Hand-over note: visit to the island freight co-operative

They supply clinics, lighthouses and work parties from grass strips and quays. They want an unmanned cargo aircraft that takes off and lands upright and cruises on a fixed wing. The group would take 40 a year. Their own workshop does the mending, with hand tools, a drill press and glue.

What they need:

- Fuel and cargo together: 45 kg. On short lifts near the base, all of it may be cargo.
- 35 kg of cargo over 150 km at about 120 km/h. For long legs with 5 kg of cargo, room for at least 40 litres of fuel. They store jet fuel only.
- Empty mass: 116 kg.
- Five minutes of hover in a flight.
- The heaviest loads are cases of machine spares, 250 mm long, 280 wide and 200 high. Loads up to 20 kg come in cartons 500 x 280 x 200 mm. One person loads standing up.
- The load is released from the hover, with nobody near. It must stay aboard if electric power is lost.
- If one lifting motor fails in the hover, or one source of its power, the aircraft must still land under control.
- Strength: 3.8 g at take-off mass, with a factor of 1.5, as for normal-category light aircraft.
- Span up to 7.5 m. Two people with hand tools must be able to take it apart far enough to wheel it through a 3 m door.
- It lands on grass 150 mm high, which the propellers must clear.
- It flies and stands in rain.
- One action from outside must make every propeller dead before anyone works on it.

How it is built, and by whom, is open.

---

**What has to be lifted, and what has to be pushed**

The empty aircraft comes out at about 133 kg by estimate, so with 45 kg aboard the rotors lift 178 kg, or 1,746 N. With an assumed glide ratio of 8, cruise needs only 1,746 / 8 = 218 N. Tilting rotors would have to suit both thrusts, eight to one, and would put a moving joint under each motor. I use fixed lift rotors and a separate pusher.

Hover takes an estimated 4.4 kW a motor, 35 kW in all. Cruise at 33 m/s takes 218 x 33 / 0.7 = 10.3 kW. An engine that fed the hover directly would be over three times too large for cruise. So a 12 kW heavy-fuel engine cruises, and two lithium packs of 88.8 V and 22 Ah (3.9 kWh together) hover. The packs sit in the nose and balance the engine.

**Losing a motor**

Four single rotors fail the brief: with one corner gone, the opposite one must idle, and the other two carry everything. At twice the thrust each needs 2.8 times the power. I therefore put eight motors back to back in four pods, with 950 mm propellers. If one stops, the hardest-worked of the other seven needs about 7.5 kW by estimate, under its 8 kW peak but over its continuous 4.8 kW, so the aircraft lands at once.

This works only if no fault takes both motors of a pod. Each motor has its own 125 A fuse, its own pair of 16 mm² leads and its own plug. But both packs share one minus lead, whose failure would stop all eight: each pack must get its own. At 3,500 rpm in the hover a motor needs about 4,400 W / 366 rad/s = 12 N m, against 13 rated and 20 peak. One pack alone can give 450 A, just what the hover takes, and after five minutes' hover it lasts only 3.25 Ah / 450 A = 26 s. Packs with more peak current and a landing's reserve must be chosen, and the nose bay and the balance matched to them. They may add 5 kg at most: with one motor lost, the hardest-worked then needs 7.5 kW x (183 / 178)^1.5 = 7.8 kW. By the cube law it must then turn at 3,500 x (7.8 / 4.4)^(1/3) = 4,236 rpm, over its top speed of 4,200, so faster-wound motors or propellers of more pitch must be chosen too.

The pods ride on two 65 x 2 mm aluminium tubes. From a front pod to the front clamp is 1.09 m: 436 N x 1.09 m / 6,050 mm³ = 79 MPa in the hover. The holes for the leads, behind that clamp, bring the tube to about 80 MPa too.

**A hold at the balance point**

Cargo must lie near the centre of gravity, which is where a wing spar would normally cross. I put the carry-through behind the hold, at y = 261, and sweep the wing forward 412 mm over each 2,215 mm panel, which brings the lift back over the load. A straight wing would need its spar through the cargo. The price is that a forward-swept wing twists nose-up under load; foam filling and closed skins resist this, and it has to be tested.

Fuel is split for the same reason: 26 litres behind the spar and 10 on each side of the hold. Chocks keep heavy cargo in the rear 280 mm of the doors.

A tail on the body's centreline would stand in the pusher's 660 mm disc. Two tail panels rise from the centre wing instead, about 400 mm from the middle.

**The joint that lets the wings off**

The carry-through is a 50 x 65 x 4.5 mm 6061 box: 760 N m at 1 g gives 45 MPa, so 259 MPa at 5.7 g. That is over 6061's 240 MPa yield, but the plastic moment, 20,670 mm³ x 240 MPa = 4,960 N m, exceeds the 4,454 N m with the new packs. A 15 x 46 mm tongue of 7075 plugs each wing into it, held by two 14 mm alloy steel pins. The weakest section is at the outer pin's hole: 537 N m / 5,140 mm³ = 104 MPa per g, or 397 MPa at 3.8 g, below the 460 MPa yield. At 5.7 g the outer fibres yield, and the section has only its plastic moment, 3,312 N m against an estimated 3,061. The tongue is milled to its crank, because a cold bend would use up the ductility that this relies on. Two drag pins a side take twist and fore-and-aft bending.

The hold's lid interrupts the back of the body. A 5 mm 7075 longeron along each bay wall carries the nose's load to the carry-through.

**Doors that carry, then let go**

A winch would add a moving load under the hover. Two belly doors are simpler. The cargo stands on a 4 mm aluminium stiffener in each, at an estimated 130 MPa under ultimate load. Two bolts a door carry most of it across their pins, and the hinges the rest, so loss of power doesn't release it.

Once they are drawn, 220 N on a 140 mm lever gives 31 N m a door. That overcomes the drives' 7 N m clutches, which brake the fall. With 5 kg it is only 3.4 N m, and the drives open the doors. Closing an empty door of about 1 kg takes some 1.2 N m, against 4. The cargo goes in through a lid on top, whose sill is about 0.64 m above ground.

**Surfaces and pusher**

An aileron at 40 m/s needs about 980 Pa x 0.094 m² x 0.07 m x 0.3 = 1.9 N m, against its servo's 5. A ruddervator is half as long and uses the same servo. The pusher sits on the crankshaft: 10.3 kW at 6,000 rpm is 16 N m, against 20 rated.

**Materials for forty a year and a plain workshop**

Carbon sandwich would come nearer to the mass target, but the co-operative couldn't mend it. Skins are vacuum-formed polycarbonate, 1 to 2 mm thick, so they need draft and trimmed edges. Frames and most ribs are laser-cut birch plywood, slotted and glued. Fairings and most covers and hatches are printed in PA12, which needs no tools for their many shapes. Metal fittings are cut, turned, milled or folded. Tanks are rotation-moulded HDPE, held in foam because fuel swells them. Foam in the wings keeps the thin skins from buckling.

Motors, controllers, propellers, engine, packs, servos, bolts and avionics are bought.

**Leads, hoses and the stop**

Power leads run outside the bay walls, under the side tanks, behind the carry-through, and down through the pylons into the booms. No lead or hose crosses the hold. The side tanks drain and breathe through the main tank.

The 28 V supply for contactors, ignition, fuel valve and the starter's controller passes through one arming plug under the belly.

**Building and reaching it**

The spar group, door gear and frames go into the lower skin, then power distribution, bay walls, firewall and tanks. The upper skins close the body, and booms, tails and wings follow. Packs come out through the nose hatch, once the equipment tray is off. To take a wing off, undo the root hatch, draw two pins and remove two locking screws.

**Against the brief**

- 45 kg together: to be tested in the hover; rotors and doors are sized for it. With 45 kg of cargo there is no fuel, so such lifts run on the packs.
- 35 kg over 150 km at 120 km/h: to be tested. It needs about 6.5 kg of the 10 kg of fuel left, if the glide ratio is 8.
- 40 litres of jet fuel: met, 46. Full tanks need the 5 kg of cargo at the front of the hold.
- Empty mass 116 kg: missed, about 133 kg, the price of mendable materials, and up to 5 kg more with the new packs. Would you accept carbon skins, mended elsewhere, to come nearer?
- Five minutes' hover: to be tested; at an estimated 450 A it takes 37.5 of the packs' 44 Ah.
- Cargo sizes: met; 280 mm of length for heavy cases, 565 for cartons once the chocks are off, about 310 wide and 240 high. Loading while standing: met for cartons, lifted over the lid's straps, which reach about 1.04 m above ground beside them; a 45 kg case is too heavy for one person to lift in, so each aircraft comes with a hand hoist for 100 kg on its own wheeled stand. With the case raised, the stand's feet roll under the belly. Its arm reaches 0.5 m, and its hook rises to 1.5 m: the open lid's straps are up to 0.87 m above ground beside the case, and case and sling take another 0.5 m.
- Release from the hover, and holding without power: to be tested.
- One motor lost: missed by estimate with the new packs aboard until motors or propellers are changed, then to be tested. One pack lost: missed with these packs and the shared minus lead.
- 3.8 g with 1.5: to be tested by proof load. The tongue has 8% in hand at ultimate, and about 5% with the new packs: 3,312 / (3,061 x 183 / 178) = 1.05. That is too little on an estimate: the load with the wing's twist must be worked out first, and the tongue thickened to suit.
- Span: met, 6.71 m.
- 3 m door: met in width, 2.26 m over the pods, with wings off and propellers parked along the booms. It stands on fixed feet and is too heavy for two people to lift, so each aircraft comes with a trolley, no wider than the pods: two wheeled beams, slid in from the side and then joined by a bar, one just ahead of the struts and one just behind the rear boom clamps. Their screw jacks lift it by the booms, not by the belly doors.
- Grass: met, about 195 mm under the lowest blade tip.
- Rain: to be tested. The belly doors have no seal, so the hold drains but can get damp.
- One action to stop: to be tested; pulling the arming plug is meant to do it.

The rear upper blades pass only about 20 mm over the wing and 35 mm under the tail panels by estimate. Spacers under those two propellers must lift them by more than blades, booms and wing can bend, and the tail panels must rise as much. Safe clearance is missed until that bending is worked out and the tails' roots are redrawn to suit. Both gaps must then be measured from idle to full thrust and in a hard landing.

The model that follows doesn't yet show the new packs, their separate minus leads, the changed motors or propellers, the thicker tongues, spacers or raised tail panels. All of these hold up its first flight. The hoist and trolley aren't drawn yet either.

design.py (build123d, millimetres) builds the pieces and their assembly, and ends with product, the parts list, where each made piece names the folder of its shop programs. Its other words: bodies: what moves as one, the first standing still; joins: how the copies of a body hold; joints: a tree, each at 0 in the pose drawn; stops: copies that meet at the end of a range; loops: pins that close a linkage; cables: drawn only; order: each copy with the way it comes from, and how far; show: about six seconds of the product at work; slings: cloth or cord fast to two bodies; carries: the load of its use; yearly: how many are made in a year; spec: the ratings, loads, sizes and flows of such a product; drives: what moves each axis; tools: tool points with their payload; balances: it walks, flies, swims or balances. Part 1 of 7:

FILE: design.py
"""Hybrid cargo aircraft: eight lift rotors on two booms, a forward-swept wing, a V-tail and a pusher engine.

The nose points to -y and the port wing to +x. Hidden places in the body are given in its own frame, BODY.
"""
import functools
import math
from bisect import bisect
from itertools import accumulate
from typing import NamedTuple

from build123d import *


UP, DOWN, AFT, FORE, OUT, IN = (0, 0, 1), (0, 0, -1), (0, 1, 0), (0, -1, 0), (1, 0, 0), (-1, 0, 0)
SIDES = (1, -1)
CUT = Mode.SUBTRACT


def aim(at, z, x=None):
    """A place at a point, with its own z (and x) pointing as given."""
    return Location(Plane(at, x_dir=x, z_dir=z))


def frame_at(y):
    """The place of a plate across the body: its outline is drawn in x and z."""
    return aim((0, y, 0), FORE, OUT)


def rib_at(x):
    """The place of a plate along the body: its outline is drawn in y and z."""
    return aim((x, 0, 0), OUT, AFT)


def upright(a, b):
    """The place of a plate that stands on the line from a to b in plan."""
    return aim((*a, 0), (b[1] - a[1], a[0] - b[0], 0), (b[0] - a[0], b[1] - a[1], 0))


def corners(dx, dy):
    return [(sx * dx, sy * dy) for sx in SIDES for sy in SIDES]


def ring(diameter, count, start=0):
    return [(diameter / 2 * math.cos(a), diameter / 2 * math.sin(a)) for k in range(count) for a in [math.radians(start + 360 * k / count)]]


def polar(radius, degrees):
    return radius * math.cos(math.radians(degrees)), radius * math.sin(math.radians(degrees))


def spread(a, b, steps):
    return [a + (b - a) * k / steps for k in range(steps + 1)]


# Stock and gaps
THIN_PLY, PLY, THICK_PLY = 4, 6, 9
BOND, BUTT = 0.1, 0.15  # glue lines: on a face, and between the trimmed edges of two skins
SEAM = 1.2  # gap round lid, doors and hatches
TRIM_R = 3.2  # corners of routed openings
PRINT_WALL = 2.4
CAP_HEADS = {3: (5.5, 3, 2.5), 4: (7, 4, 3), 5: (8.5, 5, 4), 6: (10, 6, 5), 8: (13, 8, 6)}  # ISO 4762: across, high, key
BUTTON_HEADS = {3: (5.7, 1.65, 2), 4: (7.6, 2.2, 2.5), 5: (9.5, 2.75, 3), 6: (10.5, 3.3, 4), 8: (14, 4.4, 5)}  # ISO 7380
FLAT_HEADS = {6: (13.44, 3.72, 4)}  # ISO 10642
LOCK_NUTS = {3: (5.5, 2.4, 4), 4: (7, 3.2, 5), 5: (8, 4.7, 6.2), 6: (10, 5.2, 7), 8: (13, 6.8, 9.2)}  # ISO 7040: flats, hexagon, height
PITCH = {3: 0.5, 4: 0.7, 5: 0.8, 6: 1, 8: 1.25}
RUN_OUT = 2  # pitches of tap drill under a blind thread
PIN_GRIP = 0.02  # a dowel that nothing else keeps in has its hole reamed so much under size
CLEAR = {3: 3.4, 4: 4.5, 5: 5.5, 6: 6.6, 8: 9}
SMALL_GROMMET, LARGE_GROMMET = 16, 26  # their holes
TAPPING_D, TAPPING_L, TAPPING_PILOT, TAPPING_CLEAR = 3.5, 9.5, 2.7, 3.9

# Body and centre wing: the insides of their skins
BODY = Pos(0, 0, 466) * Rot(-3.7, 0, 0)  # z = 0 is the chord plane, where the upper and lower skins part
SKIN, CENTRE_SKIN = 2, 1.5
NOSE_TIP_Y, NOSE_Y, FIREWALL_Y, ROOT_X, JOINT_X = -1180, -1093, 770, 335, 1070
DROOP_Y, DROOP = -500, 46  # the parting falls toward the nose
CHINE = [(NOSE_Y, 117), (-1000, 148), (-880, 181), (-720, 219), (-570, 252), (-420, 281), (-260, 304), (-110, 321), (-33, ROOT_X), (20, 358), (60, 388)]  # y, half width
HULL = [  # y, half width, height above and depth below the parting
    (NOSE_Y, 117, 74, 69), (-1000, 148, 103, 85), (-880, 181, 138, 98), (-720, 219, 181, 109), (-570, 252, 214, 113),
    (-420, 281, 241, 114), (-260, 304, 264, 111), (-110, 316, 280, 106), (80, 300, 294, 95), (250, 256, 299, 83),
    (420, 197, 296, 68), (600, 134, 282, 51), (FIREWALL_Y, 82, 265, 34), (900, 66, 256, 22), (1040, 64, 250, 14)]
CENTRE_WING = [  # x, leading edge, trailing edge, height above and depth below the parting
    (0, None, 900, 24, 10), (130, None, 897, 34, 16), (240, None, 936, 50, 23), (ROOT_X, -33, 1018, 58, 26),
    (367, 33, 1046, 59, 27), (420, 84, 1068, 59, 27), (490, 116, 1028, 59, 27), (580, 132, 936, 58, 26),
    (700, 134, 830, 57, 25), (820, 119, 744, 56, 24), (945, 84, 666, 55, 23), (JOINT_X, 32, 596, 54, 22)]
FULLNESS, BLEND = {1: 0, -1: 0.4}, {1: 0.3, -1: 1.6}  # of the back and the belly, and how far each flows into the wing
STERN_Y, STERN_WEDGE = 300, {1: 0.19, -1: 0.08}  # the wing root keeps its depth toward the firewall
HULL_ZONES = [(NOSE_Y, -610, 4), (-610, -130, 4), (-130, 60, 4), (60, 250, 4), (250, 490, 4), (490, FIREWALL_Y, 4), (FIREWALL_Y, 1030, 3)]  # from, to, steps
NOTCH_X, TRAILING_CUT = 130, 5  # the engine's notch
LID_Y, SILL_Z = (-590, 226), 165
SHOULDER_Y = (-38, LID_Y[1] + SEAM)  # the upper skin is formed in three lengths, which meet at the wing's root and behind the lid
HATCH_X, HATCH_Y = 124, (-985, -645)  # battery hatch
DOOR_X, DOOR_Y = 158, (-540, 56)
FILLER_Y, FILLER_D = 386, 62
STATIC_PORT, STATIC_D = (95, -1040), 8
WHIP_AT, WHIP_D, ARMING_AT, ARMING_D = (0, -596), 10, (-36, -600), 16
STUB_AT, STUB_D, STUB_L = (710, 190), 12, 28  # a short aerial under each centre wing
SWITCH_AT, CHARGE_AT, CHARGE_D = (36, -600), (72, -600), 20  # master switch and ground charging socket, flush in the belly
RELEASE_Y, RELEASE_D = 262, 12  # a key through this hole draws the lid's bolt without power
FUEL_HATCH, FUEL_HATCH_LAP = (-50, 50, 650, 748), 10  # it reaches the firewall's nuts
CAMERA_AT, CAMERA_D = (0, -1035), 30
VENT_W, VENTS = 10, [(spread(36, 108, 4), (276, 328)), (spread(154, 226, 4), (650, 712))]  # x and y: air comes in ahead of the main tank and leaves behind it
BELLY_HATCHES = {  # x from, x to, y from, y to; the front vents and the starboard rear ones lie in them
    "Sump hatch": (-122, 122, 259, 345),  # it reaches the main tank's inlets and their hoses
    "Valve hatch": (-250, -112, 622, 740)}  # it reaches the fuel valve, the outlet and its pick-up
SEAT_LAP, SEAT_T, SEAT_RIM, SEAT_SCREW = 8, 4, 4, 8  # a hatch's seat: under the skin, thick, under the hatch; its screws from the hatch's edges
ROOT_HATCH = (838, 1005, 160, 360)  # x from, x to, y from, y to: it reaches the wing's pins and the boom's connector
TAIL_PLUG, TAIL_LEAD_AT = (372, 422, 708, 750.8), (392, 806)
BOOM_X, CLAMP_YS, CLAMP_W, CLAMP_EARS, DROP_YS = 1045, (105, 400), 24, 28, (303, 341)  # clamps and cable drops


class Panel(NamedTuple):
    """A tapered aerofoil along x, with the root's leading edge at the origin."""
    span: float
    root: float
    tip: float
    sweep: float  # the tip's leading edge
    above: float  # half depths at the root
    below: float
    skin: float


WING, WING_AT = Panel(2215, 564, 255, -412, 54, 22, 1.2), BODY * Pos(JOINT_X + 2.5, 32, 0) * Rot(0, -1.7, 0)
TAIL, TAIL_TUBE_U, TAIL_SET = Panel(738, 439, 196, 710, 26, 26, 1.5), 0.33, 4  # turned nose down about its spar, to trim the cargo
TAIL_SPAR_LINE = Pos(0, TAIL_TUBE_U * TAIL.root, 0) * Rot(0, 0, math.degrees(math.atan2(TAIL.sweep + TAIL_TUBE_U * (TAIL.tip - TAIL.root), TAIL.span)))
TAIL_AT = Pos(470, 662, 520) * Rot(0, -42, 0) * TAIL_SPAR_LINE * Rot(TAIL_SET, 0, 0) * TAIL_SPAR_LINE.inverse()
FIN, FIN_AT = Panel(327, 331, 198, 245, 17, 17, 2), aim((0, 547, 362), OUT, DOWN)
WING_CAP, TAIL_CAP, FIN_FOOT = (67, 0.14, 0.16), (25, 0.14, 0.06), (35, 0.25, 0.6)  # length, and how far it rounds off the chord in front and behind
CAP_SPIGOT, RIB_START = 16, 0.03  # the wing's ribs and its cap's spigot start at this part of the chord

# Control surfaces: one section and one length serve ailerons and ruddervators
FLAP_L, FLAP_CHORD, FLAP_R, FLAP_SKIN = 670, 70, 10.5, 1
HINGE_T, HINGE_EYE_D, HINGE_GAP, COVE = 6, 24, 1.2, 12.5
FLAP_STEP = FLAP_L + HINGE_T + 2 * HINGE_GAP
AILERON_S, RUDDER_S = 900, 75  # where each starts along its trailing edge
AILERON_HORN, RUDDER_HORN = 863, 610  # along the hinge
SERVO_AT, SERVO_TILT = (-55, -4.5), 6  # the servo's shaft from the hinge
SERVO_HATCH = (-112, 20, -25, 25)  # about the servo's shaft, in the plane of its arm

# Finishes
PALE, DARK, GREY, BLACK, BIRCH = "#b4c0d2 paint", "#2a2d33 paint", "#bcc1c2 paint", "#1b1c20 paint", "birch"
WING_UNDER, TAIL_GREY, BOOM_GREY = "#4c5350 paint", "#97a4b2 paint", "#565b63 paint"

# Booms, struts and pylons
BOOM_Z, BOOM_D, BOOM_WALL, BOOM_L = 373, 65, 2, 1520
COLLAR_YS, COLLAR_D, COLLAR_W = (-24, 22), 73, 14
BOOM_SEAT_R = BOOM_D / 2 + 0.2  # takes the drawn tube at its largest, with its paint, and is filled with glue
COLLAR = [(BOOM_SEAT_R, 0.5), (BOOM_SEAT_R + 0.5, 0), (COLLAR_D / 2 - 1, 0), (COLLAR_D / 2, 1), (COLLAR_D / 2, COLLAR_W - 1), (COLLAR_D / 2 - 1, COLLAR_W), (BOOM_SEAT_R, COLLAR_W)]
CLAMP_D, CLAMP_SLIT, CLAMP_FILLET, CLAMP_PIN_D = 76, 6.2, 8, 5  # a pin clocks each clamp on the boom
CLAMP_BOLT_ZS, CLAMP_OVER = ((85, 112), (64, 85)), 11  # of the front and the rear clamp; the ears' height over the upper bolt
POST_X, PINCH_X, PINCH_Z, PINCH_TOP = -2, -18.2, 50, 59  # the hanger bolts go into a solid post; a short free ear beside it pinches the boom
PYLON_Y, PYLON_W, PYLON_FOOT = (30, 115, 390, 551), 33, 384  # nose, full from, full to, tail; half width; lower edge
STRUT_Y, STRUT_CHORD, STRUT_THICK, STRUT_NOSE, STRUT_WALL, STRUT_Z = -260, 96, 22, 5, 2, (20, 318)
SOCKET_SECTION, SOCKET_TOP = (118, 34, 10), 350
STRUT_BOLT_Y, STRUT_PLUG, STRUT_PLUG_L, STRUT_SCREW_ZS = 30, 54, 48, (304, 276)
BLADE_SECTION, BLADE_TOP, BLADE_BASE, BLADE_BASE_TOP = (100, 20, 5), 479, (122, 32, 9), 411
CRUSH_D, CRUSH_L = 10, 70  # sleeves through the boom take the squeeze of the strut's bolts

# Rotor pods. In a pod's frame +x points outboard and +y along the boom; both motors lean outboard, and each turns so that its torque adds to the yaw of its leaning thrust
ROTOR_Y, CANT = 985, 8
POD_BLOCK_W, POD_BLOCK_H, POD_BLOCK_Y = 76, 64, (60, 92)
POD_PIN_Y, POD_PIN_D = sum(POD_BLOCK_Y) / 2, 6
POD_TUBE_D, POD_TUBE_WALL, POD_TUBE_END = 50, 3, 222
REDUCER_Y, REDUCER_D, REDUCER_SEAM_Y, BOOM_END = (180, 325), 73, 258, ROTOR_Y - BOOM_L / 2
TUBE_PIN_Y, BOOM_PIN_Y, BOOM_PIN_D = 190, 290, 8  # pins clock and lock the reducer's two bonded joints
REDUCER_GROOVE = [(REDUCER_D / 2 - deep, REDUCER_SEAM_Y + along) for deep, along in ((0, -1), (0.8, -1), (0.8, 1), (0, 1))]
REDUCER_OUTSIDE = [(28, REDUCER_Y[0]), (28, 196), (REDUCER_D / 2, POD_TUBE_END), *REDUCER_GROOVE, (REDUCER_D / 2, REDUCER_Y[1])]
REDUCER_INSIDE = [
    (BOOM_SEAT_R + 0.5, REDUCER_Y[1]), (BOOM_SEAT_R, REDUCER_Y[1] - 0.5), (BOOM_SEAT_R, BOOM_END), (22, BOOM_END), (22, POD_TUBE_END),
    (POD_TUBE_D / 2 + 0.05, POD_TUBE_END), (POD_TUBE_D / 2 + 0.05, REDUCER_Y[0] + 0.5), (POD_TUBE_D / 2 + 0.55, REDUCER_Y[0])]
MOTOR_PLATE_T, MOTOR_PLATE_R = 6, 58
PLATE_SCREWS = [(x, POD_PIN_Y + y) for x, y in corners(26, 8)]
MOTOR_D, MOTOR_H, MOTOR_SCREWS, PROP_SCREWS = 128, 65, ring(60, 4, 45), ring(32, 4, 45)  # four M6 on 60; four M5 on 32 round a spigot of 10
PHASE_Y, PHASE_XS, HALL_X = -48, (-7.5, -2, 3.5), 8.5
ESC_W, ESC_Y, ESC_H, ESC_SCREWS = 64, (-31, 33), 26, [(26, 2), (-26, 2)]  # it sheds its heat through the motor plate
ESC_GLAND_Y, ESC_LEAD = 37, (7, 17)  # a controller's leads are potted into it, and plug in under the wing; their x and z
POD_COVER = [(0, 63, 172), (25, 64, 182), (45, 70, 230), (58, 74, 250), (72, 74, 228), (86, 69, 178), (96, 55, 120)]  # z, half width, tail
COVER_SEAM, FRONT_NOSE, REAR_NOSE, COVER_MOUTH, COVER_VENT = 66, 10, 50, 88, (26, 52)  # the rear pods' noses are longer, to take the boom
COVER_SCREW, COVER_SEAT, COVER_BOSS = (56, 17), 62.4, 46
PROP_D, PROP_PITCH, PROP_CAMBER, PROP_HUB_D, PROP_HUB_H = 950, 400, 0.035, 48, 18
PROP_BLADE = [(0.03, 30, 15), (0.12, 46, 13), (0.21, 70, 11), (0.32, 82, 9), (0.48, 76, 7), (0.67, 60, 5), (0.84, 44, 3.5), (0.95, 28, 2.2), (1, 10, 1.2)]  # part of the radius, chord, thickness
PROP_ANGLES = (-44, 5, -27, 79, -2, 101, 87, -2)  # upper and lower: port front, port rear, starboard front, starboard rear
PROP_HANDS = (-1, 1, 1, -1, 1, -1, -1, 1)  # 1 turns anticlockwise seen from above
PROP_NAMES = [f"{'lower ' * (k % 2)}{'right' if hand > 0 else 'left'}-hand propeller".capitalize() for k, hand in enumerate(PROP_HANDS)]

BOOMS = [Pos(hand * BOOM_X, 0, BOOM_Z) for hand in SIDES]
STRUTS = [Pos(hand * BOOM_X, STRUT_Y, 0) for hand in SIDES]
POD_SPOTS = [(hand, end) for hand in SIDES for end in (-1, 1)]
PODS = [aim((hand * BOOM_X, end * ROTOR_Y, BOOM_Z), (0, 0, -hand * end), (hand, 0, 0)) for hand, end in POD_SPOTS]
COVERS = [aim((hand * BOOM_X, end * ROTOR_Y, BOOM_Z), (0, 0, hand), (hand, 0, 0)) for hand, end in POD_SPOTS]
LEANS = {1: Rot(0, CANT, 0), -1: Rot(0, 180 - CANT, 0)}  # the two halves of a pod
PLATE_FACE = Pos(0, 0, POD_BLOCK_H / 2 + MOTOR_PLATE_T)
MOTORS = [pod * LEANS[-hand * end * side] * PLATE_FACE for pod, (hand, end) in zip(PODS, POD_SPOTS) for side in SIDES]
ROTORS = [aim(motor.position, axis, blade - axis * blade.dot(axis)) for motor, angle in zip(MOTORS, PROP_ANGLES) for axis, blade in [(Plane(motor).z_dir, Vector(*polar(1, angle)))]]
ALONG_Y = aim((0, 0, 0), AFT, OUT)  # lays a turned piece or a tube along y; its own -y is then up

ALUMINIUM, BENDING_ALLOY, STRONG_ALLOY = "aluminium 6061-T6", "aluminium 5052-H32", "aluminium 7075-T6"
SELF_TAPPER, GROMMET = f"TAPPING {TAPPING_D}x{TAPPING_L}", f"cable grommet for a {LARGE_GROMMET} mm hole"
LIFT_MOTOR = "brushless outrunner motor 128 mm with a 33 mm stack, 100 V, 4.8 kW continuous, 8 kW peak, with Hall parking sensor"

# Wing structure, sized for a gust of 3.8 g at take-off mass with a factor of 1.5
# The drag pins are locked in the end rib, so they take the fore-and-aft bending as well as the twist, and the tongue takes neither
SPAR_Y, SPAR_Z, SPAR_W, SPAR_H, SPAR_WALL = 261, 12.5, 50, 65, 4.5  # the carry-through, behind the bay
END_RIB_X, END_RIB_T = BOOM_X + CLAMP_EARS / 2, 12  # a sideways landing twists it
TONGUE_T, TONGUE_H, TONGUE_IN, TONGUE_OUT, TONGUE_BEND_R = 15, 46, 236, 460, 120  # its crank is milled from stress-relieved plate, 7075-T651, with the grain along it
TONGUE_FRAME = Pos(0, 229, 15.3) * Rot(0, 0.22, 0)  # on the line of the wing's middle depth
SPAR_SWEEP, KINK_X = 13.75, 8
KINK = Pos(KINK_X, TONGUE_T / 2, 0) * Rot(0, 0, -SPAR_SWEEP)
WING_SPAR_X, WING_SPAR_H, WING_SPAR_FLANGE, WING_SPAR_T, WING_SPAR_R = (20, 1890), (64, 28), (42, 18), 3, 7.5  # a tapered channel
TONGUE_BOLTS, WING_PIN_XS, WING_PIN_D = spread(40, 440, 5), (-212, -82), 14
WING_PIN = [(0, -53), (5.5, -53), (WING_PIN_D / 2 - 0.04, -50), (WING_PIN_D / 2 - 0.04, 0), (10, 0), (10, 2), (7, 2), (7, 5), (10, 5), (10, 8), (0, 8)]
DRAG_PINS = [(130, 32.5), (430, 8)]  # in the wing's root rib
WING_ROOT_T, DRAG_PIN_D, DRAG_SPIGOT_D, DRAG_SEAT_D = 8, 12, 10, 11  # the spigots float in their seats: the pins are set in a jig, screwed tight and bonded
DRAG_LAND, DRAG_LOCK_Z, DRAG_LOCK_D, DRAG_LOCK_CLEAR, DRAG_LOCK_DEEP = 13, 14.9, 6.5, 5.2, 18  # only a short land enters the end rib; a screw crosses the pin behind it
DRAG_PIN = [
    (0, 0.5 - WING_ROOT_T), (DRAG_SPIGOT_D / 2, 0.5 - WING_ROOT_T), (DRAG_SPIGOT_D / 2, 0), (9, 0), (9, 2), (DRAG_PIN_D / 2 - 0.05, 2), (DRAG_PIN_D / 2 - 0.05, DRAG_LAND), (5.4, 26), (4, 30), (0, 30)]
WING_ROOT_S, WING_RIB_SS, WING_LEAD_AT = 12, (480, 800, 1130, 1500, 1830), (305, 16)
REAR_SPAR_Y = -20  # from the hinge line

# Tails
TAIL_TUBE_D, TAIL_TUBE_WALL, TAIL_TUBE_S = 20, 2, (-70, 690)
TAIL_ROOT_S, TAIL_RIB_SS, TAIL_BOLT_S, TAIL_LEAD_Y = 6, (440, 650), -28, 215
TAIL_FAIRING_S, TAIL_BOLT_GRIP = -215, 38
TAIL_KEY_Y, TAIL_KEY_T = (270, 300), 12  # a tongue on the root sets the tail's incidence
TAIL_BEAM_Z, TAIL_BEAM_H, TAIL_BEAM_T = 5.5, 27, 10  # a beam along the firewall joins the roots of both tails
TAIL_BEAM_BOLT_X, TAIL_ROOT_BOLT_XS, TAIL_NUT_Y = 240, (383, 411), 730.5
TAIL_FIT_D, TAIL_FIT_L, TAIL_FIT_THREAD, TAIL_FIT_HEAD = 10, 30, 13, (16, 7, 5)  # ISO 7379 shoulder screws in reamed holes take each tail's root moment without play
TAIL_SOCKET, LEAD_SOCKET_L, LEAD_PLUG_D, LEAD_NOSE_D = -8, 18, 14, 10  # the servos' leads plug in as wing and tail are pushed home

# Control gear
FLAP_TUBE_D, FLAP_TUBE_WALL, BUSH_BORE, BUSH_D, BUSH_FLANGE_D = 11.9, 1, 12, 14, 18  # 15/32 in tube turns in the bushes as drawn
BUSH_SEAT = BUSH_D + 0.2  # the bushes are bonded in line on their tube
ARM_L, ARM_T, HORN_T, ROD_END_W, ROD_END_L = 30, 4, 6, 6, 18
SERVO_X, SERVO_W, SERVO_H, SERVO_SQUARE = (-96, -12), 36, 24, 7
SERVO_SCREWS = [(sum(SERVO_X) / 2 + x, y) for x, y in corners(34, 12)]
HATCH_MIDDLE = sum(SERVO_HATCH[:2]) / 2
HATCH_SCREWS = [(HATCH_MIDDLE + x, y) for x, y in corners(60, 17)]
SHEET = 2

SERVO = "sealed brushless servo 28 V, 300:1 steel gears, 5 N m, 8 N m peak, PWM"
BUSH = "flanged bronze bush 12 x 14 x 7"

# Frames of the body
RIB_EDGE = ROOT_X - THICK_PLY / 2 - BOND  # where frames end against the root ribs
BULKHEAD_Y, SPAR_FRAME_Y, CRADLE_YS, BATTERY_FORMER_YS, SILL_YS = -659, SPAR_Y - SPAR_W / 2 - PLY / 2 - 0.1, (440, 570), (-900, -740), (-553, 69)
WALL_X, SILL_HALF, SHELF_HALF = 163, 216, 224  # the bay's walls stand over the doors' edges
SADDLE_FORMER_YS, SADDLE_STOP_YS, SADDLE_STOP_Z, LANE_NOTCH, LANE_CORNER = (-400, -80), (-520, 38), 10, (188, 258, -64), 18  # under and at the ends of the saddle tanks
HAND_HOLE, SHELF_WINDOW, COVER_LAP = (92, 172, -12, 80), (-110, 110, 130, 204), 20  # these reach the doors' servos and bolts
# The lid takes the back out of the body, so a longeron along the top of each bay wall carries the nose, 7.6 kN at ultimate load, through the spar frame and round the carry-through
LONGERON_T, LONGERON_Y, LONGERON_RING, LONGERON_FOOT = 5, (-540, 310), (204, -44), (80, -13)  # its ends; the front and bottom of its ring; the front and top of its foot on the shelf
LONGERON_X, LONGERON_BOLTS = WALL_X - (THIN_PLY + LONGERON_T) / 2, [(80, 142), (150, 142), (210, 50), (210, 10)]  # it is bonded to the wall, and bolted against peeling
CARGO_STRAP_YS, CARGO_STRAP_Z, CARGO_STRAP_W, CARGO_TOP = (-190, -20), -48, 25, 100  # two straps from wall to wall hold the cargo down, and let it fall when the doors open
COVER_SCREWS = [(x, sum(SHELF_WINDOW[2:]) / 2 + y) for x, y in corners(SHELF_WINDOW[1] + COVER_LAP / 2, 24)]
TEE_NUT_D, TEE_FLANGE_D = 5.5, 15  # M4, bonded into the plywood from behind
TEE_HOLE = TEE_NUT_D + 0.1
ANCHOR_D, ANCHOR_FLANGE_D = 6.5, 18  # M5 tee nuts for the cargo straps
CENTRE_REAR_SPAR = ((ROOT_X + THICK_PLY / 2, 705), (END_RIB_X, 486))
CORE_END, CORE_HATCH = 1022, (826, 150, 372, 36)  # the centre wing's foam core stops short of the boom's clamps, and is recessed over the root hatch: from x, y from and to, up to z
CORE_T, CORE_WEB, CORE_NOSE, CORE_GAP, CORE_DRAFT, CORE_BASE = 8, 5, 20, 1, 1, -40  # its layer under the upper skin, its webs and its solid nose; its gap to the ribs; its draft, from this z
CORE_WEB_YS = [(-40, 140, SPAR_Y - SPAR_W / 2 - CORE_WEB), spread(317, 697, 4)]  # before and behind the spar
NOSE_RIB_XS, STERN_RIB_X, TAIL_RIB_X = (560, 795), NOTCH_X + 5, TAIL_PLUG[1] + PLY / 2 + 0.1
SHIELD_T, FIREWALL_FACE = 0.5, FIREWALL_Y + 0.3
FIREWALL_FRONT = FIREWALL_FACE - SHIELD_T - THICK_PLY
ROOT_HATCH_SCREWS, ROOT_HATCH_SEAT, ROOT_HATCH_RIB = (885, 962), -24.3, 12  # a rib runs through each screw, and bears on the spar
SLEEVE_X, SLEEVE_POCKETS = (JOINT_X - TONGUE_IN - 6, END_RIB_X), ((831, 848), (872, 923), (926, 978), (1002, 1056))
NOSE_SCREWS = [(x, z - 34) for x, z in corners(72, 30)]
PITOT_Z, PITOT_D = -38, 8
HATCH_SEAT_T = 12
HATCH_SEATS, BATTERY_HATCH_SCREWS = ((-1003, -967), (BULKHEAD_Y + PLY / 2 + BOND, -633)), [(hand * 80, y) for y in (-976, -650.5) for hand in SIDES]

# Lid and belly doors
LID_HINGE, NECK_R, NECK_X, NECK_ANGLES = (-622, 168), (54, 66), (44, 64), (-42, 20)
LID_BOW_YS, RAIL_W, LID_BOLT_Z = (-551, -170, 210), 20, 262
GASKET_W, GASKET_T, GASKET_GAP = 8, 5, 3.6  # the foam is squeezed by 28%
DECK_Z = SILL_Z - GASKET_GAP - PLY  # the underside of the decks beside the lid
STRIP_T, STRIP_LAP, STRIP_PRESS = 3, 4, 0.3  # rubber lips under the seams of lid and hatch
STRAP_X, STRAP_W, STRAP_T, STRAP_Y, STRAP_FOLD_Y, STRAP_Z = 176, 20, 1.5, 62, -409, 216  # 763 between its screws: taut at the end of the lid's swing
TORQUE_D, TORQUE_L, TORQUE_SHAFT_D, TORQUE_FLAT = 16, 22, 8, 1  # case and shaft have two flats each
DOOR_HINGE, DOOR_NECK_R, DOOR_ARM_YS, DOOR_ARM_T, DOOR_FOOT_Z = (200, -45), (70, 82), (-530, 46), 6, -72
DOOR_HEX, DOOR_SERVO_Y, DOOR_BOLT_X, STIFFENER_X, TENON_Z = 14, 78.2, 25, 60, (-88, -78)  # the doors have no seal: the bay drains through their seams
STIFFENER_T = 4  # the two stiffeners are the cargo's floor: 130 MPa at ultimate load
DOOR_DRIVE_D, DOOR_PIN_Y, DOOR_PIN_D = 8, 80, 3  # the servo's shaft and its cross pin
SHELF_Z = DOOR_HINGE[1] + SERVO_H / 2
STOP_D, STOP_L, SHUT_STOP_X, OPEN_STOP_R, DOOR_SPOKE, DOOR_SWING = 12, 24, 90, 28, 130, 90  # the arms meet stops on the sills, shut and open
CHOCK_HOLE_YS, CHOCK_HOLE_Z, CARGO_CHOCK_T = spread(-500, -250, 5), -84, 4  # the heavier the cargo, the further aft the chocks hold it
CARGO_Y = (CHOCK_HOLE_YS[-1] + 10, DOOR_ARM_YS[1])  # 45 kg lie here; 22 kg may fill the doors' whole length
BOLT_D, BOLT_OUT, BOLT_STROKE, BOLT_CASE, BOLT_SCREW_X = 8, 31, 14, (30, 23, 48), 10

# Fin and keel
FIN_CORE_T, FIN_BOLTS, FIN_BOLT_Y, ANGLE_BOLT_X = 8, (-8, 34), 810, 30
FIN_CORE = [(778, 466), (773, 376), (744, 358), (846, 60), (856, 14), (884, 14), (892, 60), (802, 358), (832, 374), (832, 462)]  # y and z
FIN_HORN = [(18, 132), (0.1, 132), (0.1, 100)]  # from the firewall, on which it bears when the leg is dragged aft
ANGLE_T, ANGLE_LEGS, ANGLE_H = 5, (40, 60), 66
KEEL_WEB_YS, KEEL_WEB_X = (490, 535, 600, 660, 715), 26  # the first two run right across
KEEL_GAP = 3  # the fin is a leg, and springs clear of the keel
KEEL, KEEL_AXIS = [(440, -76), (475, -91), (520, -101), (600, -105), (700, -97), (800, -79), (890, -56)], 10  # y and bottom of a spindle, and its axis

TORQUE_HINGE, ELECTRIC_BOLT = "torque hinge insert 16 mm, 4 N m", "electric bolt actuator 28 V, 14 mm stroke, 200 N, with its own driver, position feedback and key override, CAN"
# The bolts carry the cargo. Once they are drawn, its weight opens the doors against the drives' clutches, which brake the fall; the drives then press them shut on their stops
DOOR_DRIVE = "sealed brushless servo 28 V, 300:1 steel gears, 4 N m, 5 N m peak, with a 7 N m slip clutch and a position sensor on the output, CAN"

# Engine, on its bearers behind the firewall
CRANK_Z, PUSHER_Y, PUSHER_D, PUSHER_PITCH, PUSHER_SCREWS = 210, 1100, 660, 660, ring(44, 6, 30)  # six M6 on 44; the pusher's size
CYLINDER_YS, AIRBOX = (878, 972), (52, 815, 920, 56, 108)  # the airbox's half width, length and height over the crank
BEARER_X, BEARER_T, BEARER_R, BEARER_TOP, BEARER_END, BEARER_FOOT, BEARER_FLANGE = 60, 4, 4, 150, 1012, 20, 102
BEARER_BOLTS, BEARER_WEB = ((36, 85), (36, 128)), ((790, 70), (850, 116), (BEARER_END, 128))
MOUNT_X, MOUNT_YS, MOUNT_D, MOUNT_H, LUG_T = 84, (862, 990), 30, 25, 12  # four M8 mounts
BEARER_FLANGE_Y = MOUNT_YS[0] - 24
ENGINE_LEADS_X, ENGINE_LEADS_Z, PUMP_AT, TAIL_LEAD_X, TAIL_LEAD_HOLE = 104, 12, (-86, 10), 296, 12
VALVE_D, VALVE_L, VALVE_STEM_D = 28, 42, 12  # the fuel valve's steel stem screws through the firewall into the pump


class Tank(NamedTuple):
    """A convex polyhedron with rounded edges."""
    core: tuple  # the centres of its corners
    radius: float
    wall: float


# Tanks. 26 litres lie behind the spar and 10 on each side of the bay, so that the balance stays ahead of the neutral point, full or empty.
# The saddle tanks drain into the main tank and breathe through it; oil for the two-stroke is mixed into the fuel.
# Warmth and fuel swell them by up to 2%, so they stand clear of the frames and are held by foam.
MAIN_YS, MAIN_CORE = (345, 613), ([(100, -33), (193, 4), (193, 48), (163, 138), (111, 213), (51, 257.5)], [(48, -4), (99, 16), (99, 48), (83, 127), (58, 200), (24, 244.5)])
MAIN_TANK = Tank(tuple((hand * x, y, z) for y, half in zip(MAIN_YS, MAIN_CORE) for x, z in half for hand in SIDES), 25, 3)
SADDLE_X, SADDLE_ZS = 182, (-14, 30, 70, 105, 134.5)
SADDLE_CORE = [(-492, 241, 247, 238, 222, 198), (-380, 262, 268, 261, 248, 228), (-250, 280, 286, 281, 271, 254), (-120, 293, 300, 295, 287, 272), (10, 304, 310, 305, 294, 272)]  # y, then x at each height
SADDLE_TANK = Tank(tuple(point for y, *xs in SADDLE_CORE for point in ((SADDLE_X, y, SADDLE_ZS[0]), (SADDLE_X, y, SADDLE_ZS[-1]), *((x, y, z) for x, z in zip(xs, SADDLE_ZS)))), 14, 2.5)
SADDLE_DRAIN, DRAIN_WAY, MAIN_INLET = (275, -6), (238, -27), (70, -27)  # x and z: on the saddle tank, in the spar frame, on the main tank
SADDLE_VENT, VENT_WAY, MAIN_VENT = (200, 125), (215, 138), (40, 246)
RISER_D, RISER_TOP = 6, (190, -488, 142)  # a nylon tube inside each saddle tank leads from its vent to its highest corner, so that it fills without trapping air
FITTING_D, FITTING_L, NECK_D, OUTLET_D = 8, 22, 40, 18  # the outlet goes in with its pick-up hose and weighted strainer on it
FUEL_HOSE, VENT_HOSE, FILLER_SEAL = (8, 12), (4, 8), (FILLER_D + 1, FILLER_D + 17)  # bore and outside
PAD_SIZE, PAD_T, PAD_X, PAD_YS, BLOCK_T, BLOCK_YS, CHOCK_X = 40, 8, 205, (-300, -60), 18, (470, 580), 30  # foam holds the tanks down, and chocks faced with foam stop the main one
END_PAD_T, END_PAD_Z, CRADLE_GAP, CRADLE_TOP = 12, 70, 5, 46  # foam at both ends of a saddle tank, and along the cradles
OUTLET_X, VALVE_BARB_Z = -10, 30  # the valve's barb points across, so that the hose and the pick-up come off by hand
LANE_END, LANE_Z = 312, (-4, 38)  # the cables' way behind the carry-through
LANE_COLUMNS, LANE_ROWS, SIGNAL_ROW = (295, 304), spread(1, 23.5, 3), 32  # in it each motor's plus and minus lie side by side, under the thin leads
LANE_YS, LANE_SPLAY = (-450, -20), 10  # their way under the saddle tanks

# Battery and electrics
PACK_X, PACK_Y, PACK_Z = (7, 119), (-955, -670), (-78, 56)
TERMINAL_X, TERMINAL_Y, TERMINAL_TOP, BATTERY_POST_YS = 31, -795, 84, (-932, -700)  # each pack's outer post is plus and its inner post minus
TERMINAL_D, GUARD_WALL, GUARD_HALF, GUARD_TOP, HOOD_END = 20, 1.6, (108, 15), 107, -745  # a fixed guard sleeves the posts and parts plus from minus; a cover hides them and their lugs
TERMINAL_EARS, TERMINAL_SLOTS = [(8, -772), (-29, -818)], ((-100, -54, -39, 100), (-54, 56, 70))  # the cover's screws; slots for thin leads in its front and back
FOAM_T, FOAM_GAP, TRAY_T = 4, 3, 3  # the pads are squeezed by a quarter; tray and panel are thick enough to be tapped M3
FLOOR_SIDE, FLOOR_R, FLOOR_TABS, PACK_R = 26, 2, (20, 100), 4  # the tabs stop the packs fore and aft
NOSE_LEADS_Z, SWITCH_WAY, SIDE_NOTCH_X, BOLT_LEAD_AT = -66, (140, -54), 209, (-580, -53)  # cable ways in the bulkhead and the bay's walls
WALL_WAYS = [(-626, -582, 86, 114), (-612, -574, -26, 24), (168, 214, 88, 128)]  # y and z: for the pods' leads, and for the hub's
TRAY_Z = PACK_Z[1] + FOAM_GAP + TRAY_T

# Power distribution: under a cover on the bulkhead, reached through the lid and walled off from the fuel
POWER_FACE, BAR_POST_H, POWER_COVER, POWER_EARS = BULKHEAD_Y + PLY / 2, 50, (-112, 112, -32, 117, 74), [(hand * 121, z) for hand in SIDES for z in (36, 72)]
MINUS_Z, BAR_W, BAR_T, BAR_EDGE, BAR_POST_X, BAR_POST_AF = 100, 20, 4, 7, 44, 13
FUSE_ZS, FUSE_XS, FUSE_BLADE_T = (24, 9, -6, -21), (52, 82), 2  # a fuse for each motor, two for each pod; MIDI size, two M6 on 30
FUSE_W, FUSE_BODY, STUD_HOLE = 12, (14, 9), 6.4  # its width, and its body's length and depth; the hole for an M6 stud
RETURN_STUDS, RETURN_WAY_ZS = ((60, 96), (80, 107)), (92, 107)  # each takes two motors' minus leads, on and under the bar; where these leave the cover
MOTOR_LEAD_D, LEAD_NOTCH_W, NOTCH_RIB = 7, 9, 4  # 16 mm2; ribs stiffen the cover between its notches
CONTACTOR_AT, CONTACTOR_STUD = (48, 56), 16  # one for each pack
INLET_X, INLET_Z, INLET_D = 90, CONTACTOR_AT[1] + CONTACTOR_STUD, 22  # where each pack's plus lead comes through the bulkhead
MINUS_INLET_X = (INLET_X - CONTACTOR_AT[0]) / 2  # and the common minus lead, whose lug lies across the middle of its bar
INLETS = [(INLET_X, INLET_Z), (-INLET_X, INLET_Z), (MINUS_INLET_X, MINUS_Z)]
LUG_T_PALM, POD_LUG, MAIN_LUG = 3, (8.5, 26), (19, 46)  # across the barrel, and long

# Avionics: under a cover on the bay's side of a panel that shuts off the tank bay
PANEL_Z, PANEL_X, PANEL_LAP, PANEL_FACE, PANEL_ROW = (46, 166), 155, 18, SPAR_FRAME_Y - PLY / 2, 106
PANEL_SCREWS = [(hand * (PANEL_X - 8), z) for hand in SIDES for z in (PANEL_Z[0] + 12, PANEL_Z[1] - 12)]
PANEL_COVER, PANEL_EARS = (-140, 140, 60, 152, 64), [(x, PANEL_ROW + z) for x, z in corners(90, 53)]  # x, z and depth
COVER_WALL, COVER_EAR_T = 2, 4
BOARD_AT, BOARD_SIZE, BOARD_T, BOARD_SCREWS, BOARD_LIFT = (0, PANEL_ROW), (124, 80), 1.6, corners(57, 35), 5
SOCKETS = {  # the board's sockets, seen from the bay; no plug fits a socket with other pins
    "port converter": (44, 28), "port contactor": (31, 28), "lid bolt": (16, 28), "arming plug": (-2, 28), "nose": (-19, 28), "starboard contactor": (-31, 28), "starboard converter": (-44, 28),
    "doors": (55, 3), "autopilot": (-55, 3),
    "port wing": (43, -28), "port tail": (24, -28), "engine": (7, -28), "charger": (-8, -28), "starboard tail": (-23, -28), "starboard wing": (-42, -28)}
EAR_T = 5
UNITS = {  # boxes with two ears along their x: length, width, height
    "Converter": (62, 58, 16), "Contactor": (48, 60, 42), "Vision computer": (84, 70, 34), "Radio": (60, 30, 20), "Backup battery": (84, 40, 44),
    "Autopilot": (50, 60, 22), "Charger": (52, 70, 36), "Fuel pump": (36, 34, 60), "Feed fuse": (24, 18, 30), "Charge fuse": (24, 18, 30)}
ON_TRAY = {  # x, y, turn
    "Converter": [(42, -905, 90), (-42, -905, 90)], "Vision computer": [(-43, -725, 90)], "Radio": [(34, -728, 90)], "Backup battery": [(26, -838, 0)],
    "Feed fuse": [(94, -846, 90)], "Charge fuse": [(64, -740, 90), (-94, -846, 90)]}
ON_PANEL = {"Autopilot": [(-102, PANEL_ROW, 90)], "Charger": [(100, PANEL_ROW, 90)]}  # x, z, turn
AERIAL_W, AERIAL_H, AERIALS = 36, 12, [(-58, -838, TRAY_Z), (-192, 130, DECK_Z + PLY)]  # a metre apart, they give the heading that a compass near the power leads can't
JUNCTION_X, JUNCTION_Y, JUNCTION_Z = (872, 920), 323, (-9, 36)  # the boom's connector, behind the carry-through
BOOM_PLUG, BOOM_PLUG_Z, BOOM_SLOT_W, PLUG_SPIGOT = (45, 17, 32), 10, 26, 20  # one plug for each motor, crimped on once its leads are drawn through the boom; it passes the slot over the pylon
BOOM_PLUG_YS = spread(296, 350, 3)  # front upper, front lower, rear lower, rear upper
PLUG_LATCH_T, PLUG_BARB, PLUG_BARB_AT = 1.2, 0.6, 14  # a tongue under each spigot latches in the block
WHIP_L = 335

ENGINE = "two-cylinder heavy-fuel two-stroke engine 12 kW, injected, with 2 kW brushless starter-generator, airbox and silencer"
BOOM_CONNECTOR = "keyed hybrid connector block with four latching plugs, each a separate circuit of 2 x 120 A, and two CAN buses"


def spot(place, *point):
    return (place * Pos(*point)).position


def way(place, direction):
    return spot(place, *direction) - place.position


def flipped(v):
    return Vector(-v[0], v[1], v[2]) if isinstance(v, tuple) else Vector(-v.X, v.Y, v.Z)


def across(place, about="x"):
    """The starboard twin of a port place, for a piece that is symmetric (or mirrored) along its own axis `about`."""
    return aim(flipped(place.position), flipped(way(place, UP)) * (-1 if about == "z" else 1), flipped(way(place, OUT)) * (-1 if about == "x" else 1))


def both(*places, about="x"):
    return [*places, *(across(place, about) for place in places)]


def curve(rows, t, k):
    """Column k of a table at t in its first column, on a smooth curve through the rows."""
    ts = [row[0] for row in rows]
    i, t = min(max(bisect(ts, t) - 1, 0), len(rows) - 2), min(max(t, ts[0]), ts[-1])

    def rate(j):
        return (rows[j + 1][k] - rows[j][k]) / (ts[j + 1] - ts[j])

    def slope(j):
        if j in (0, len(rows) - 1):
            return rate(min(j, len(rows) - 2))
        before, after = ts[j] - ts[j - 1], ts[j + 1] - ts[j]
        return (rate(j - 1) * after + rate(j) * before) / (before + after)

    h = ts[i + 1] - ts[i]
    u = (t - ts[i]) / h
    return (1 + 2 * u) * (1 - u) ** 2 * rows[i][k] + u * (1 - u) ** 2 * h * slope(i) + u * u * (3 - 2 * u) * rows[i + 1][k] + u * u * (u - 1) * h * slope(i + 1)


def solve(f, low=0.0, high=1.0):
    """Where f passes through nought."""
    rising = f(high) > f(low)
    for _ in range(22):
        middle = (low + high) / 2
        low, high = (low, middle) if (f(middle) > 0) == rising else (middle, high)
    return (low + high) / 2


def spline(points):
    return Edge.make_spline([Vector(p) for p in points], parameters=list(range(len(points))))


def arcs(points):
    """A curve through an odd number of points, in circular arcs."""
    points = [Vector(p) for p in points]
    return [
        Edge.make_three_point_arc(a, m, b) if (m - a).cross((b - a).normalized()).length > 0.02 else Edge.make_line(a, b)
        for a, m, b in zip(points[::2], points[1::2], points[2::2])]


def closed(first, second):
    """The outline between two curves that run the same way."""
    return Wire([*arcs(first), Edge.make_line(first[-1], second[-1]), *arcs(second[::-1]), Edge.make_line(second[0], first[0])])


def chord_closed(points, *corner_points):
    """A curve, closed by straight lines through some corners."""
    return Face(Wire([*arcs(points), *Wire.make_polygon([points[-1], *corner_points, points[0]], close=False).edges()]))


def block(x0, x1, y0, y1, z0, z1, mode=Mode.ADD, radius=0, at=Location()):
    """A box between limits, with its upright edges rounded."""
    box = Solid.make_box(abs(x1 - x0), abs(y1 - y0), abs(z1 - z0), Plane((min(x0, x1), min(y0, y1), min(z0, z1))))
    add(at * (box.fillet(radius, box.edges().filter_by(Axis.Z)) if radius else box), mode=mode)


def peg(diameter, at, along, length, mode=Mode.ADD):
    add(Solid.make_cylinder(diameter / 2, length, Plane(at, z_dir=along)), mode=mode)


def bore(diameter, at, along=UP, depth=None):
    """A hole from a point, or right through it."""
    if depth:
        peg(diameter, at, along, depth, CUT)
    else:
        peg(diameter, Vector(at) - Vector(along).normalized() * 400, along, 800, CUT)


def turned(profile, mode=Mode.ADD, at=Location()):
    """A profile of radii and heights, turned about z."""
    add(at * Solid.revolve(Face(Wire.make_polygon([(r, 0, z) for r, z in profile])), 360, Axis.Z), mode=mode)


def prism(plane, outline, start, end, mode=Mode.ADD):
    """An outline (a face, or its corners) drawn on a plane, and extruded between two offsets from it."""
    face = Face(Wire.make_polygon(outline)) if isinstance(outline, list) else outline
    add(Solid.extrude(plane.offset(start) * face, plane.z_dir * (end - start)), mode=mode)


def rounded(points, radius):
    face = Face(Wire.make_polygon(points))
    return face.fillet_2d(radius, face.vertices()) if radius else face

def window(u0, u1, v0, v1, radius=6):
    return rounded([(u0, v0), (u1, v0), (u1, v1), (u0, v1)], radius)


def twin_windows(u0, u1, v0, v1, radius=6):
    return [window(u0, u1, v0, v1, radius), window(-u1, -u0, v0, v1, radius)]


def cut_plate(outline, thickness, windows=(), holes=()):
    """A flat piece about z = 0: an outline less windows and round holes (u, v, diameter)."""
    with BuildPart() as part:
        with BuildSketch():
            add(outline)
            for opening in windows:
                add(opening, mode=CUT)
            for u, v, diameter in holes:
                with Locations((u, v)):
                    Circle(diameter / 2, mode=CUT)
        extrude(amount=thickness / 2, both=True)
    return part.part


def tube(diameter, wall, length, holes=()):
    """A tube from z = 0, with cross holes (diameter, point, direction, depth)."""
    with BuildPart() as part:
        with BuildSketch():
            Circle(diameter / 2)
            Circle(diameter / 2 - wall, mode=CUT)
        extrude(amount=length)
        for hole in holes:
            bore(*hole)
    return part.part


def lathe_part(profile):
    with BuildPart() as part:
        turned(profile)
    return part.part


def washer(inside, outside, thickness):
    return lathe_part([(inside / 2, 0), (outside / 2, 0), (outside / 2, thickness), (inside / 2, thickness)])


def grommet(hole):
    """A rubber bush for a hole, with its flange on z = 0."""
    outside, inside = hole / 2 - BOND, hole / 2 - 1.5
    return lathe_part([(inside, -5), (outside, -5), (outside, 0), (hole / 2 + 2, 0), (hole / 2 + 2, 1.5), (inside, 1.5)])


def mirrored(piece):
    with BuildPart() as part:
        add(piece.mirror(Plane.YZ))
    return part.part


def hexagon(flats):
    return ring(flats / math.cos(math.pi / 6), 6)


def screw(d, length, head, key, top, shank_top=0):
    tip = min(0.12 * d, 0.6)
    with BuildPart() as part:
        turned([(0, -length), (d / 2 - tip, -length), (d / 2, tip - length), (d / 2, shank_top), *head, (0, top)])
        prism(Plane.XY, hexagon(key), top - 0.45 * key, top, CUT)
    return part.part


@functools.cache
def cap_screw(d, length):
    across_head, high, key = CAP_HEADS[d]
    return screw(d, length, [(across_head / 2, 0), (across_head / 2, high)], key, high)


@functools.cache
def button_screw(d, length):
    across_head, high, key = BUTTON_HEADS[d]
    return screw(d, length, [(across_head / 2, 0), (0.45 * across_head, 0.4 * high), (0.62 * key, high)], key, high)


@functools.cache
def flat_screw(d, length):
    across_head, high, key = FLAT_HEADS[d]
    return screw(d, length, [(across_head / 2, 0)], key, 0, -high)


@functools.cache
def tapping_screw(length=TAPPING_L):
    with BuildPart() as part:
        turned([(0, -length), (0.35, -length), (TAPPING_D / 2, 2.8 - length), (TAPPING_D / 2, 0), (3.3, 0), (3.3, 1.68), (2.25, 2.9), (0, 2.9)])
        block(-1.8, 1.8, -0.4, 0.4, 1.5, 3, CUT)
        block(-0.4, 0.4, -1.8, 1.8, 1.5, 3, CUT)
    return part.part


@functools.cache
def lock_nut(d):
    flats, high, whole = LOCK_NUTS[d]
    with BuildPart() as part:
        prism(Plane.XY, hexagon(flats), 0, high)
        turned([(0, high), (0.47 * flats, high), (0.4 * flats, whole), (0, whole)])
        bore(d, (0, 0, 0))
    return part.part


def tapped(d, at, along, depth, male=False, pitch=None):
    return {"male": male, "d": d, "pitch": pitch or PITCH[d], "from": list(Vector(at)), "to": list(Vector(at) + Vector(along) * depth)}


def tap_holes(threads, run_out=0):
    """Threads at their major diameter; the tap drill goes `run_out` pitches further."""
    for thread in threads:
        run = Vector(thread["to"]) - Vector(thread["from"])
        bore(thread["d"], thread["from"], run, run.length)
        if run_out:
            bore(thread["d"] - thread["pitch"], thread["from"], run, run.length + run_out * thread["pitch"])


def placed(name, piece):
    return [place * piece for place in PLACES[name]]


def foil(u):
    """The NACA four-digit thickness, 1 at its deepest."""
    return 10 * (0.2969 * math.sqrt(u) - 0.126 * u - 0.3516 * u ** 2 + 0.2843 * u ** 3 - 0.1036 * u ** 4)


CHORD_STEPS = [1 - math.cos(math.pi / 2 * k / 14) for k in range(15)]


def parting(y):
    return -DROOP * (max(DROOP_Y - y, 0) / (DROOP_Y - NOSE_TIP_Y)) ** 2


def trailing(x):
    return curve(CENTRE_WING, abs(x), 2)


def height(x, y, side, lead):
    """How far the skin stands from the parting: the hull's arch and the wing's section, blended."""
    u = max(y - lead, 0) / (trailing(x) - lead)
    wing = curve(CENTRE_WING, x, 3 if side > 0 else 4) * foil(u)
    wing += STERN_WEDGE[side] * (trailing(x) - y) * (max(1 - (x / ROOT_X) ** 2, 0) * min(max(y - STERN_Y, 0) / (FIREWALL_Y - STERN_Y), 1)) ** 2
    q = (x / curve(HULL, y, 1)) ** 2
    arch_left = 1 - (1 - FULLNESS[side]) * q - FULLNESS[side] * q * q
    blend = BLEND[side] * (wing / 50) ** 2 * (1 - x / JOINT_X) * (1 + max(y - STERN_Y, 0) / 110 * max(1 - x / ROOT_X, 0) ** 2)
    hull = curve(HULL, y, 2 if side > 0 else 3)
    return math.sqrt(wing ** 2 + hull ** 2 * (arch_left + math.hypot(arch_left, blend)) / 2) + 2 * min(wing, 0)


LEADING = [(0, NOSE_TIP_Y), *((curve(CHINE, y, 1), y) for y in spread(CHINE[0][0], CHINE[-1][0], 115))]


@functools.cache
def arch(y, side):
    """The hull's section at y, in points evenly spaced along it."""
    half = curve(CHINE, y, 1)
    xs = [half * math.sin(a) for a in spread(0, math.pi / 2, 200)]
    fine = [Vector(x, y, parting(y) + side * (height(x, y, side, curve(LEADING, x, 1)) if x < half or y > CHINE[-1][0] else 0)) for x in xs]
    run = [0, *accumulate((b - a).length for a, b in zip(fine, fine[1:]))]
    points = [fine[i] + (fine[i + 1] - fine[i]) * ((s - run[i]) / (run[i + 1] - run[i])) for s in spread(0, run[-1], 20)[:-1] for i in [bisect(run, s) - 1]] + fine[-1:]
    return [flipped(p) for p in points[:0:-1]] + points


def centre_line(x, side):
    """The centre wing's section at x."""
    lead = curve(CENTRE_WING[3:], x, 1)
    return [Vector(x, y, side * height(x, y, side, lead)) for u in CHORD_STEPS for y in [lead + u * (trailing(x) - lead)]]


def chord(panel, s):
    """A panel's leading edge and chord at s along its span."""
    return panel.sweep * s / panel.span, panel.root + (panel.tip - panel.root) * s / panel.span


def panel_line(panel, s, side):
    lead, length = chord(panel, s)
    return [Vector(s, lead + u * length, (panel.above if side > 0 else -panel.below) * length / panel.root * foil(u)) for u in CHORD_STEPS]


def stood_off(line, neighbour, side, wall, rims):
    """A section moved outward in its own plane, so that the skin is `wall` thick. A wing's trailing edge is trimmed square to the parting,
    and its nose, if listed in `rims`, stays on it. The hull's rims keep the stub of the flange that they are trimmed from."""
    axis = Vector(AFT if abs(line[0].Y - line[-1].Y) < 0.01 else OUT)
    points = []
    for k, point in enumerate(line):
        along = line[min(k + 1, len(line) - 1)] - line[max(k - 1, 0)]
        if k in rims and axis.X:
            along = Vector(0, 0, side)
        flat = axis.cross(along).normalized() * (side if axis.X else -side)
        step = neighbour[k] - point
        shift = flat * math.hypot(1, step.dot(flat) / step.dot(axis))
        if axis.X and k == len(line) - 1:
            shift = Vector(0, 0, shift.length ** 2 / shift.Z)
        if k in rims and axis.Y:
            shift = Vector(shift.X / (1 + abs(flat.Z)), 0, side)
        points.append(point + shift * wall)
    return points


def hull_lines(zone, side, wall=0):
    start, end, steps = HULL_ZONES[zone]
    rims = (0, len(arch(start, side)) - 1)
    return [stood_off(arch(y, side), arch(y + (1 if y < 0 else -1), side), side, wall, rims if y <= CHINE[-1][0] else ()) for y in spread(start, end, steps)]


def centre_lines(side, wall=0):
    xs = [ROOT_X + BUTT + (JOINT_X - ROOT_X - BUTT) * (0.3 * t + 0.7 * t * t) for t in spread(0, 1, 12)]
    lines = [centre_line(x, side) for x in xs]
    surface = Shell.make_loft([Wire([spline(line)]) for line in lines]).face()

    def neighbour(x):
        v = solve(lambda v: surface.position_at(0.5, v).X - x)
        return [surface.position_at(u, v) for u in spread(0, 1, len(CHORD_STEPS) - 1)]

    return [stood_off(line, neighbour(x + (1 if x < BOOM_X else -1)), side, wall, (0,)) for x, line in zip(xs, lines)]


def panel_lines(panel, side, wall=0, stations=None):
    return [stood_off(panel_line(panel, s, side), panel_line(panel, s + 1, side), side, wall, (0,)) for s in stations or (0, panel.span)]


def shell(inner, outer, flanged=False):
    def rim(a, b):
        corner = Vector(b.X, b.Y, a.Z) if abs(a.Z - parting(a.Y)) < 0.001 else (a + b) / 2
        return Wire.make_polygon([a, corner, b] if flanged else [a, b], close=False).edges()

    return Solid.make_loft([Wire([spline(a), *rim(a[-1], b[-1]), spline(b), *rim(a[0], b[0])]) for a, b in zip(inner, outer)])


@functools.cache
def hull_shell(zone, side, inner=0, outer=SKIN):
    return shell(hull_lines(zone, side, inner), hull_lines(zone, side, outer), flanged=not inner)


@functools.cache
def centre_shell(side, inner=0, outer=CENTRE_SKIN):
    return shell(centre_lines(side, inner), centre_lines(side, outer))


@functools.cache
def lining(zone, side):
    """The inside face of a zone of the hull, or (zone None) of the centre wing."""
    return (centre_shell(side) if zone is None else hull_shell(zone, side)).faces()[0]


@functools.cache
def body_inside(x, y, side):
    """The point of the body's inside above or below (x, y), and the normal there, pointing out."""
    if abs(x) > ROOT_X:
        face = lining(None, side)
        v = solve(lambda v: face.position_at(0.5, v).X - abs(x))
        u = solve(lambda u: face.position_at(u, v).Y - y)
    else:
        face = lining(next(k for k, zone in enumerate(HULL_ZONES) if y <= zone[1]), side)
        v = solve(lambda v: face.position_at(0.5, v).Y - y)
        u = solve(lambda u: face.position_at(u, v).X - abs(x))
    normal = face.normal_at(u, v)
    normal *= math.copysign(1, normal.Z * side)
    return Vector(x, y, face.position_at(u, v).Z), normal if x >= 0 else flipped(normal)


def body_clear(x, y, side, gap=BOND):
    """The height at which something inside the body leaves a gap to the skin."""
    point, normal = body_inside(round(x, 3), round(y, 3), side)
    return point.Z - gap / normal.Z


def panel_clear(panel):
    def clear(x, y, side):
        lead, length = chord(panel, x)
        depth = (panel.above if side > 0 else panel.below) * length / panel.root
        return side * (depth * foil((y - lead) / length) - BOND)
    return clear


def reach(clear, place, u, side, thickness):
    """How far a plate at `place` may rise (or fall) at u before either of its faces meets the skin."""
    limits = []
    for face in (-thickness / 2, thickness / 2):
        v = 0
        for _ in range(2):
            point = spot(place, u, v, face)
            v += (clear(point.X, point.Y, side) - point.Z) / way(place, AFT).Z
        limits.append(v)
    return (min if side * way(place, AFT).Z > 0 else max)(limits)


def between(clear, place, u0, u1, thickness, steps=24, top=None):
    """The outline of a plate that fills the room between the skins from u0 to u1; with `top` it ends square at that height."""
    us = [u0 + (u1 - u0) * (1 - math.cos(a)) / 2 for a in spread(0, math.pi, steps)]
    lower = [(u, reach(clear, place, u, -1, thickness)) for u in us]
    if top is None:
        return Face(closed(lower, [(u, reach(clear, place, u, 1, thickness)) for u in us]))
    return chord_closed(lower, (u1, top), (u0, top))


def relief(clear, place, u0, u1, margin, radius=5):
    """A lightening window from u0 to u1 that leaves a margin to both skins."""
    return rounded([(u, reach(clear, place, u, side, 0) - side * margin) for u, side in ((u0, -1), (u1, -1), (u1, 1), (u0, 1))], radius)


def aerofoil(upper, lower):
    """The closed section of two half sections that meet at the leading edge."""
    return Wire([spline(upper), Edge.make_line(upper[-1], lower[-1]), spline(lower)])


def panel_body(panel, wall, start, end, shorten=0):
    """A panel as one solid, `wall` outside the inside of its skins; `shorten` leaves off so many of the last points."""
    halves = (panel_lines(panel, side, wall, (start, end)) for side in SIDES)
    return Solid.make_loft([aerofoil(a[:len(a) - shorten], b[:len(b) - shorten]) for a, b in zip(*halves)], ruled=True)


def hinge_frame(panel, s):
    """Origin on the hinge line of the control surface that starts at s: x along the hinge, y toward the trailing edge."""
    sweep = math.degrees(math.atan2(panel.sweep + panel.tip - panel.root, panel.span))
    droop = 3.6 if panel.above > panel.below else 0  # the wing's camber
    return Pos(s, sum(chord(panel, s)), 0) * Rot(0, 0, sweep) * Rot(-droop, 0, 0) * Pos(0, -FLAP_CHORD, 0)


AILERON = hinge_frame(WING, AILERON_S)
RUDDER = hinge_frame(TAIL, RUDDER_S) * Pos(FLAP_L, 0, 0) * Rot(0, 180, 0)  # turned over: its servo lies under the inner face
SURFACES = {WING: (AILERON, 2, AILERON_HORN, -1), TAIL: (RUDDER, 1, RUDDER_HORN, 1)}  # hinge, lengths, horn, the side of the servo


def servo_frame(panel):
    """Origin on the servo's shaft in the plane of its arm; the hatch lies below."""
    hinge, _, horn, _ = SURFACES[panel]
    return hinge * Pos(horn, *SERVO_AT) * Rot(SERVO_TILT, 0, 0)


def in_plan(place, x0, x1, y0, y1, radius=TRIM_R):
    """A rectangle of a frame, seen from above."""
    return rounded([tuple(spot(place, x, y, 0))[:2] for x, y in ((x0, y0), (x1, y0), (x1, y1), (x0, y1))], radius)


def on_skin(x, y, side):
    """A place on the outside of the body, its z pointing out."""
    point, normal = body_inside(x, y, side)
    return aim(point + normal * (SKIN + 0.05), normal)


STATIC_PORTS = both(on_skin(*STATIC_PORT, 1))


def nose_seam():
    """Room for the glue where two half skins meet."""
    block(-3000, 3000, -1500, 1500, -BUTT / 2, BUTT / 2, CUT)


def opening(x0, x1, y0, y1, gap=SEAM):
    prism(Plane.XY, window(x0 - gap, x1 + gap, y0 - gap, y1 + gap, TRIM_R), -400, 400, CUT)


def hinge_y(panel, point):
    return spot(SURFACES[panel][0].inverse(), *point).Y


def before_rear_spar(panel, place, thickness, low, high):
    """Where a rib at `place` ends against the rear spar."""
    return solve(lambda u: max(hinge_y(panel, spot(place, u, v, w)) for v, w in corners(12, thickness / 2)) - REAR_SPAR_Y + PLY / 2 + BOND, low, high)


def spar_size(ends, x):
    return ends[0] + (ends[1] - ends[0]) * (x - WING_SPAR_X[0]) / (WING_SPAR_X[1] - WING_SPAR_X[0])


def spar_depth(x):
    return spar_size(WING_SPAR_H, x)


def tail_tube_at(s):
    lead, length = chord(TAIL, s)
    return Vector(s, lead + TAIL_TUBE_U * length, 0)
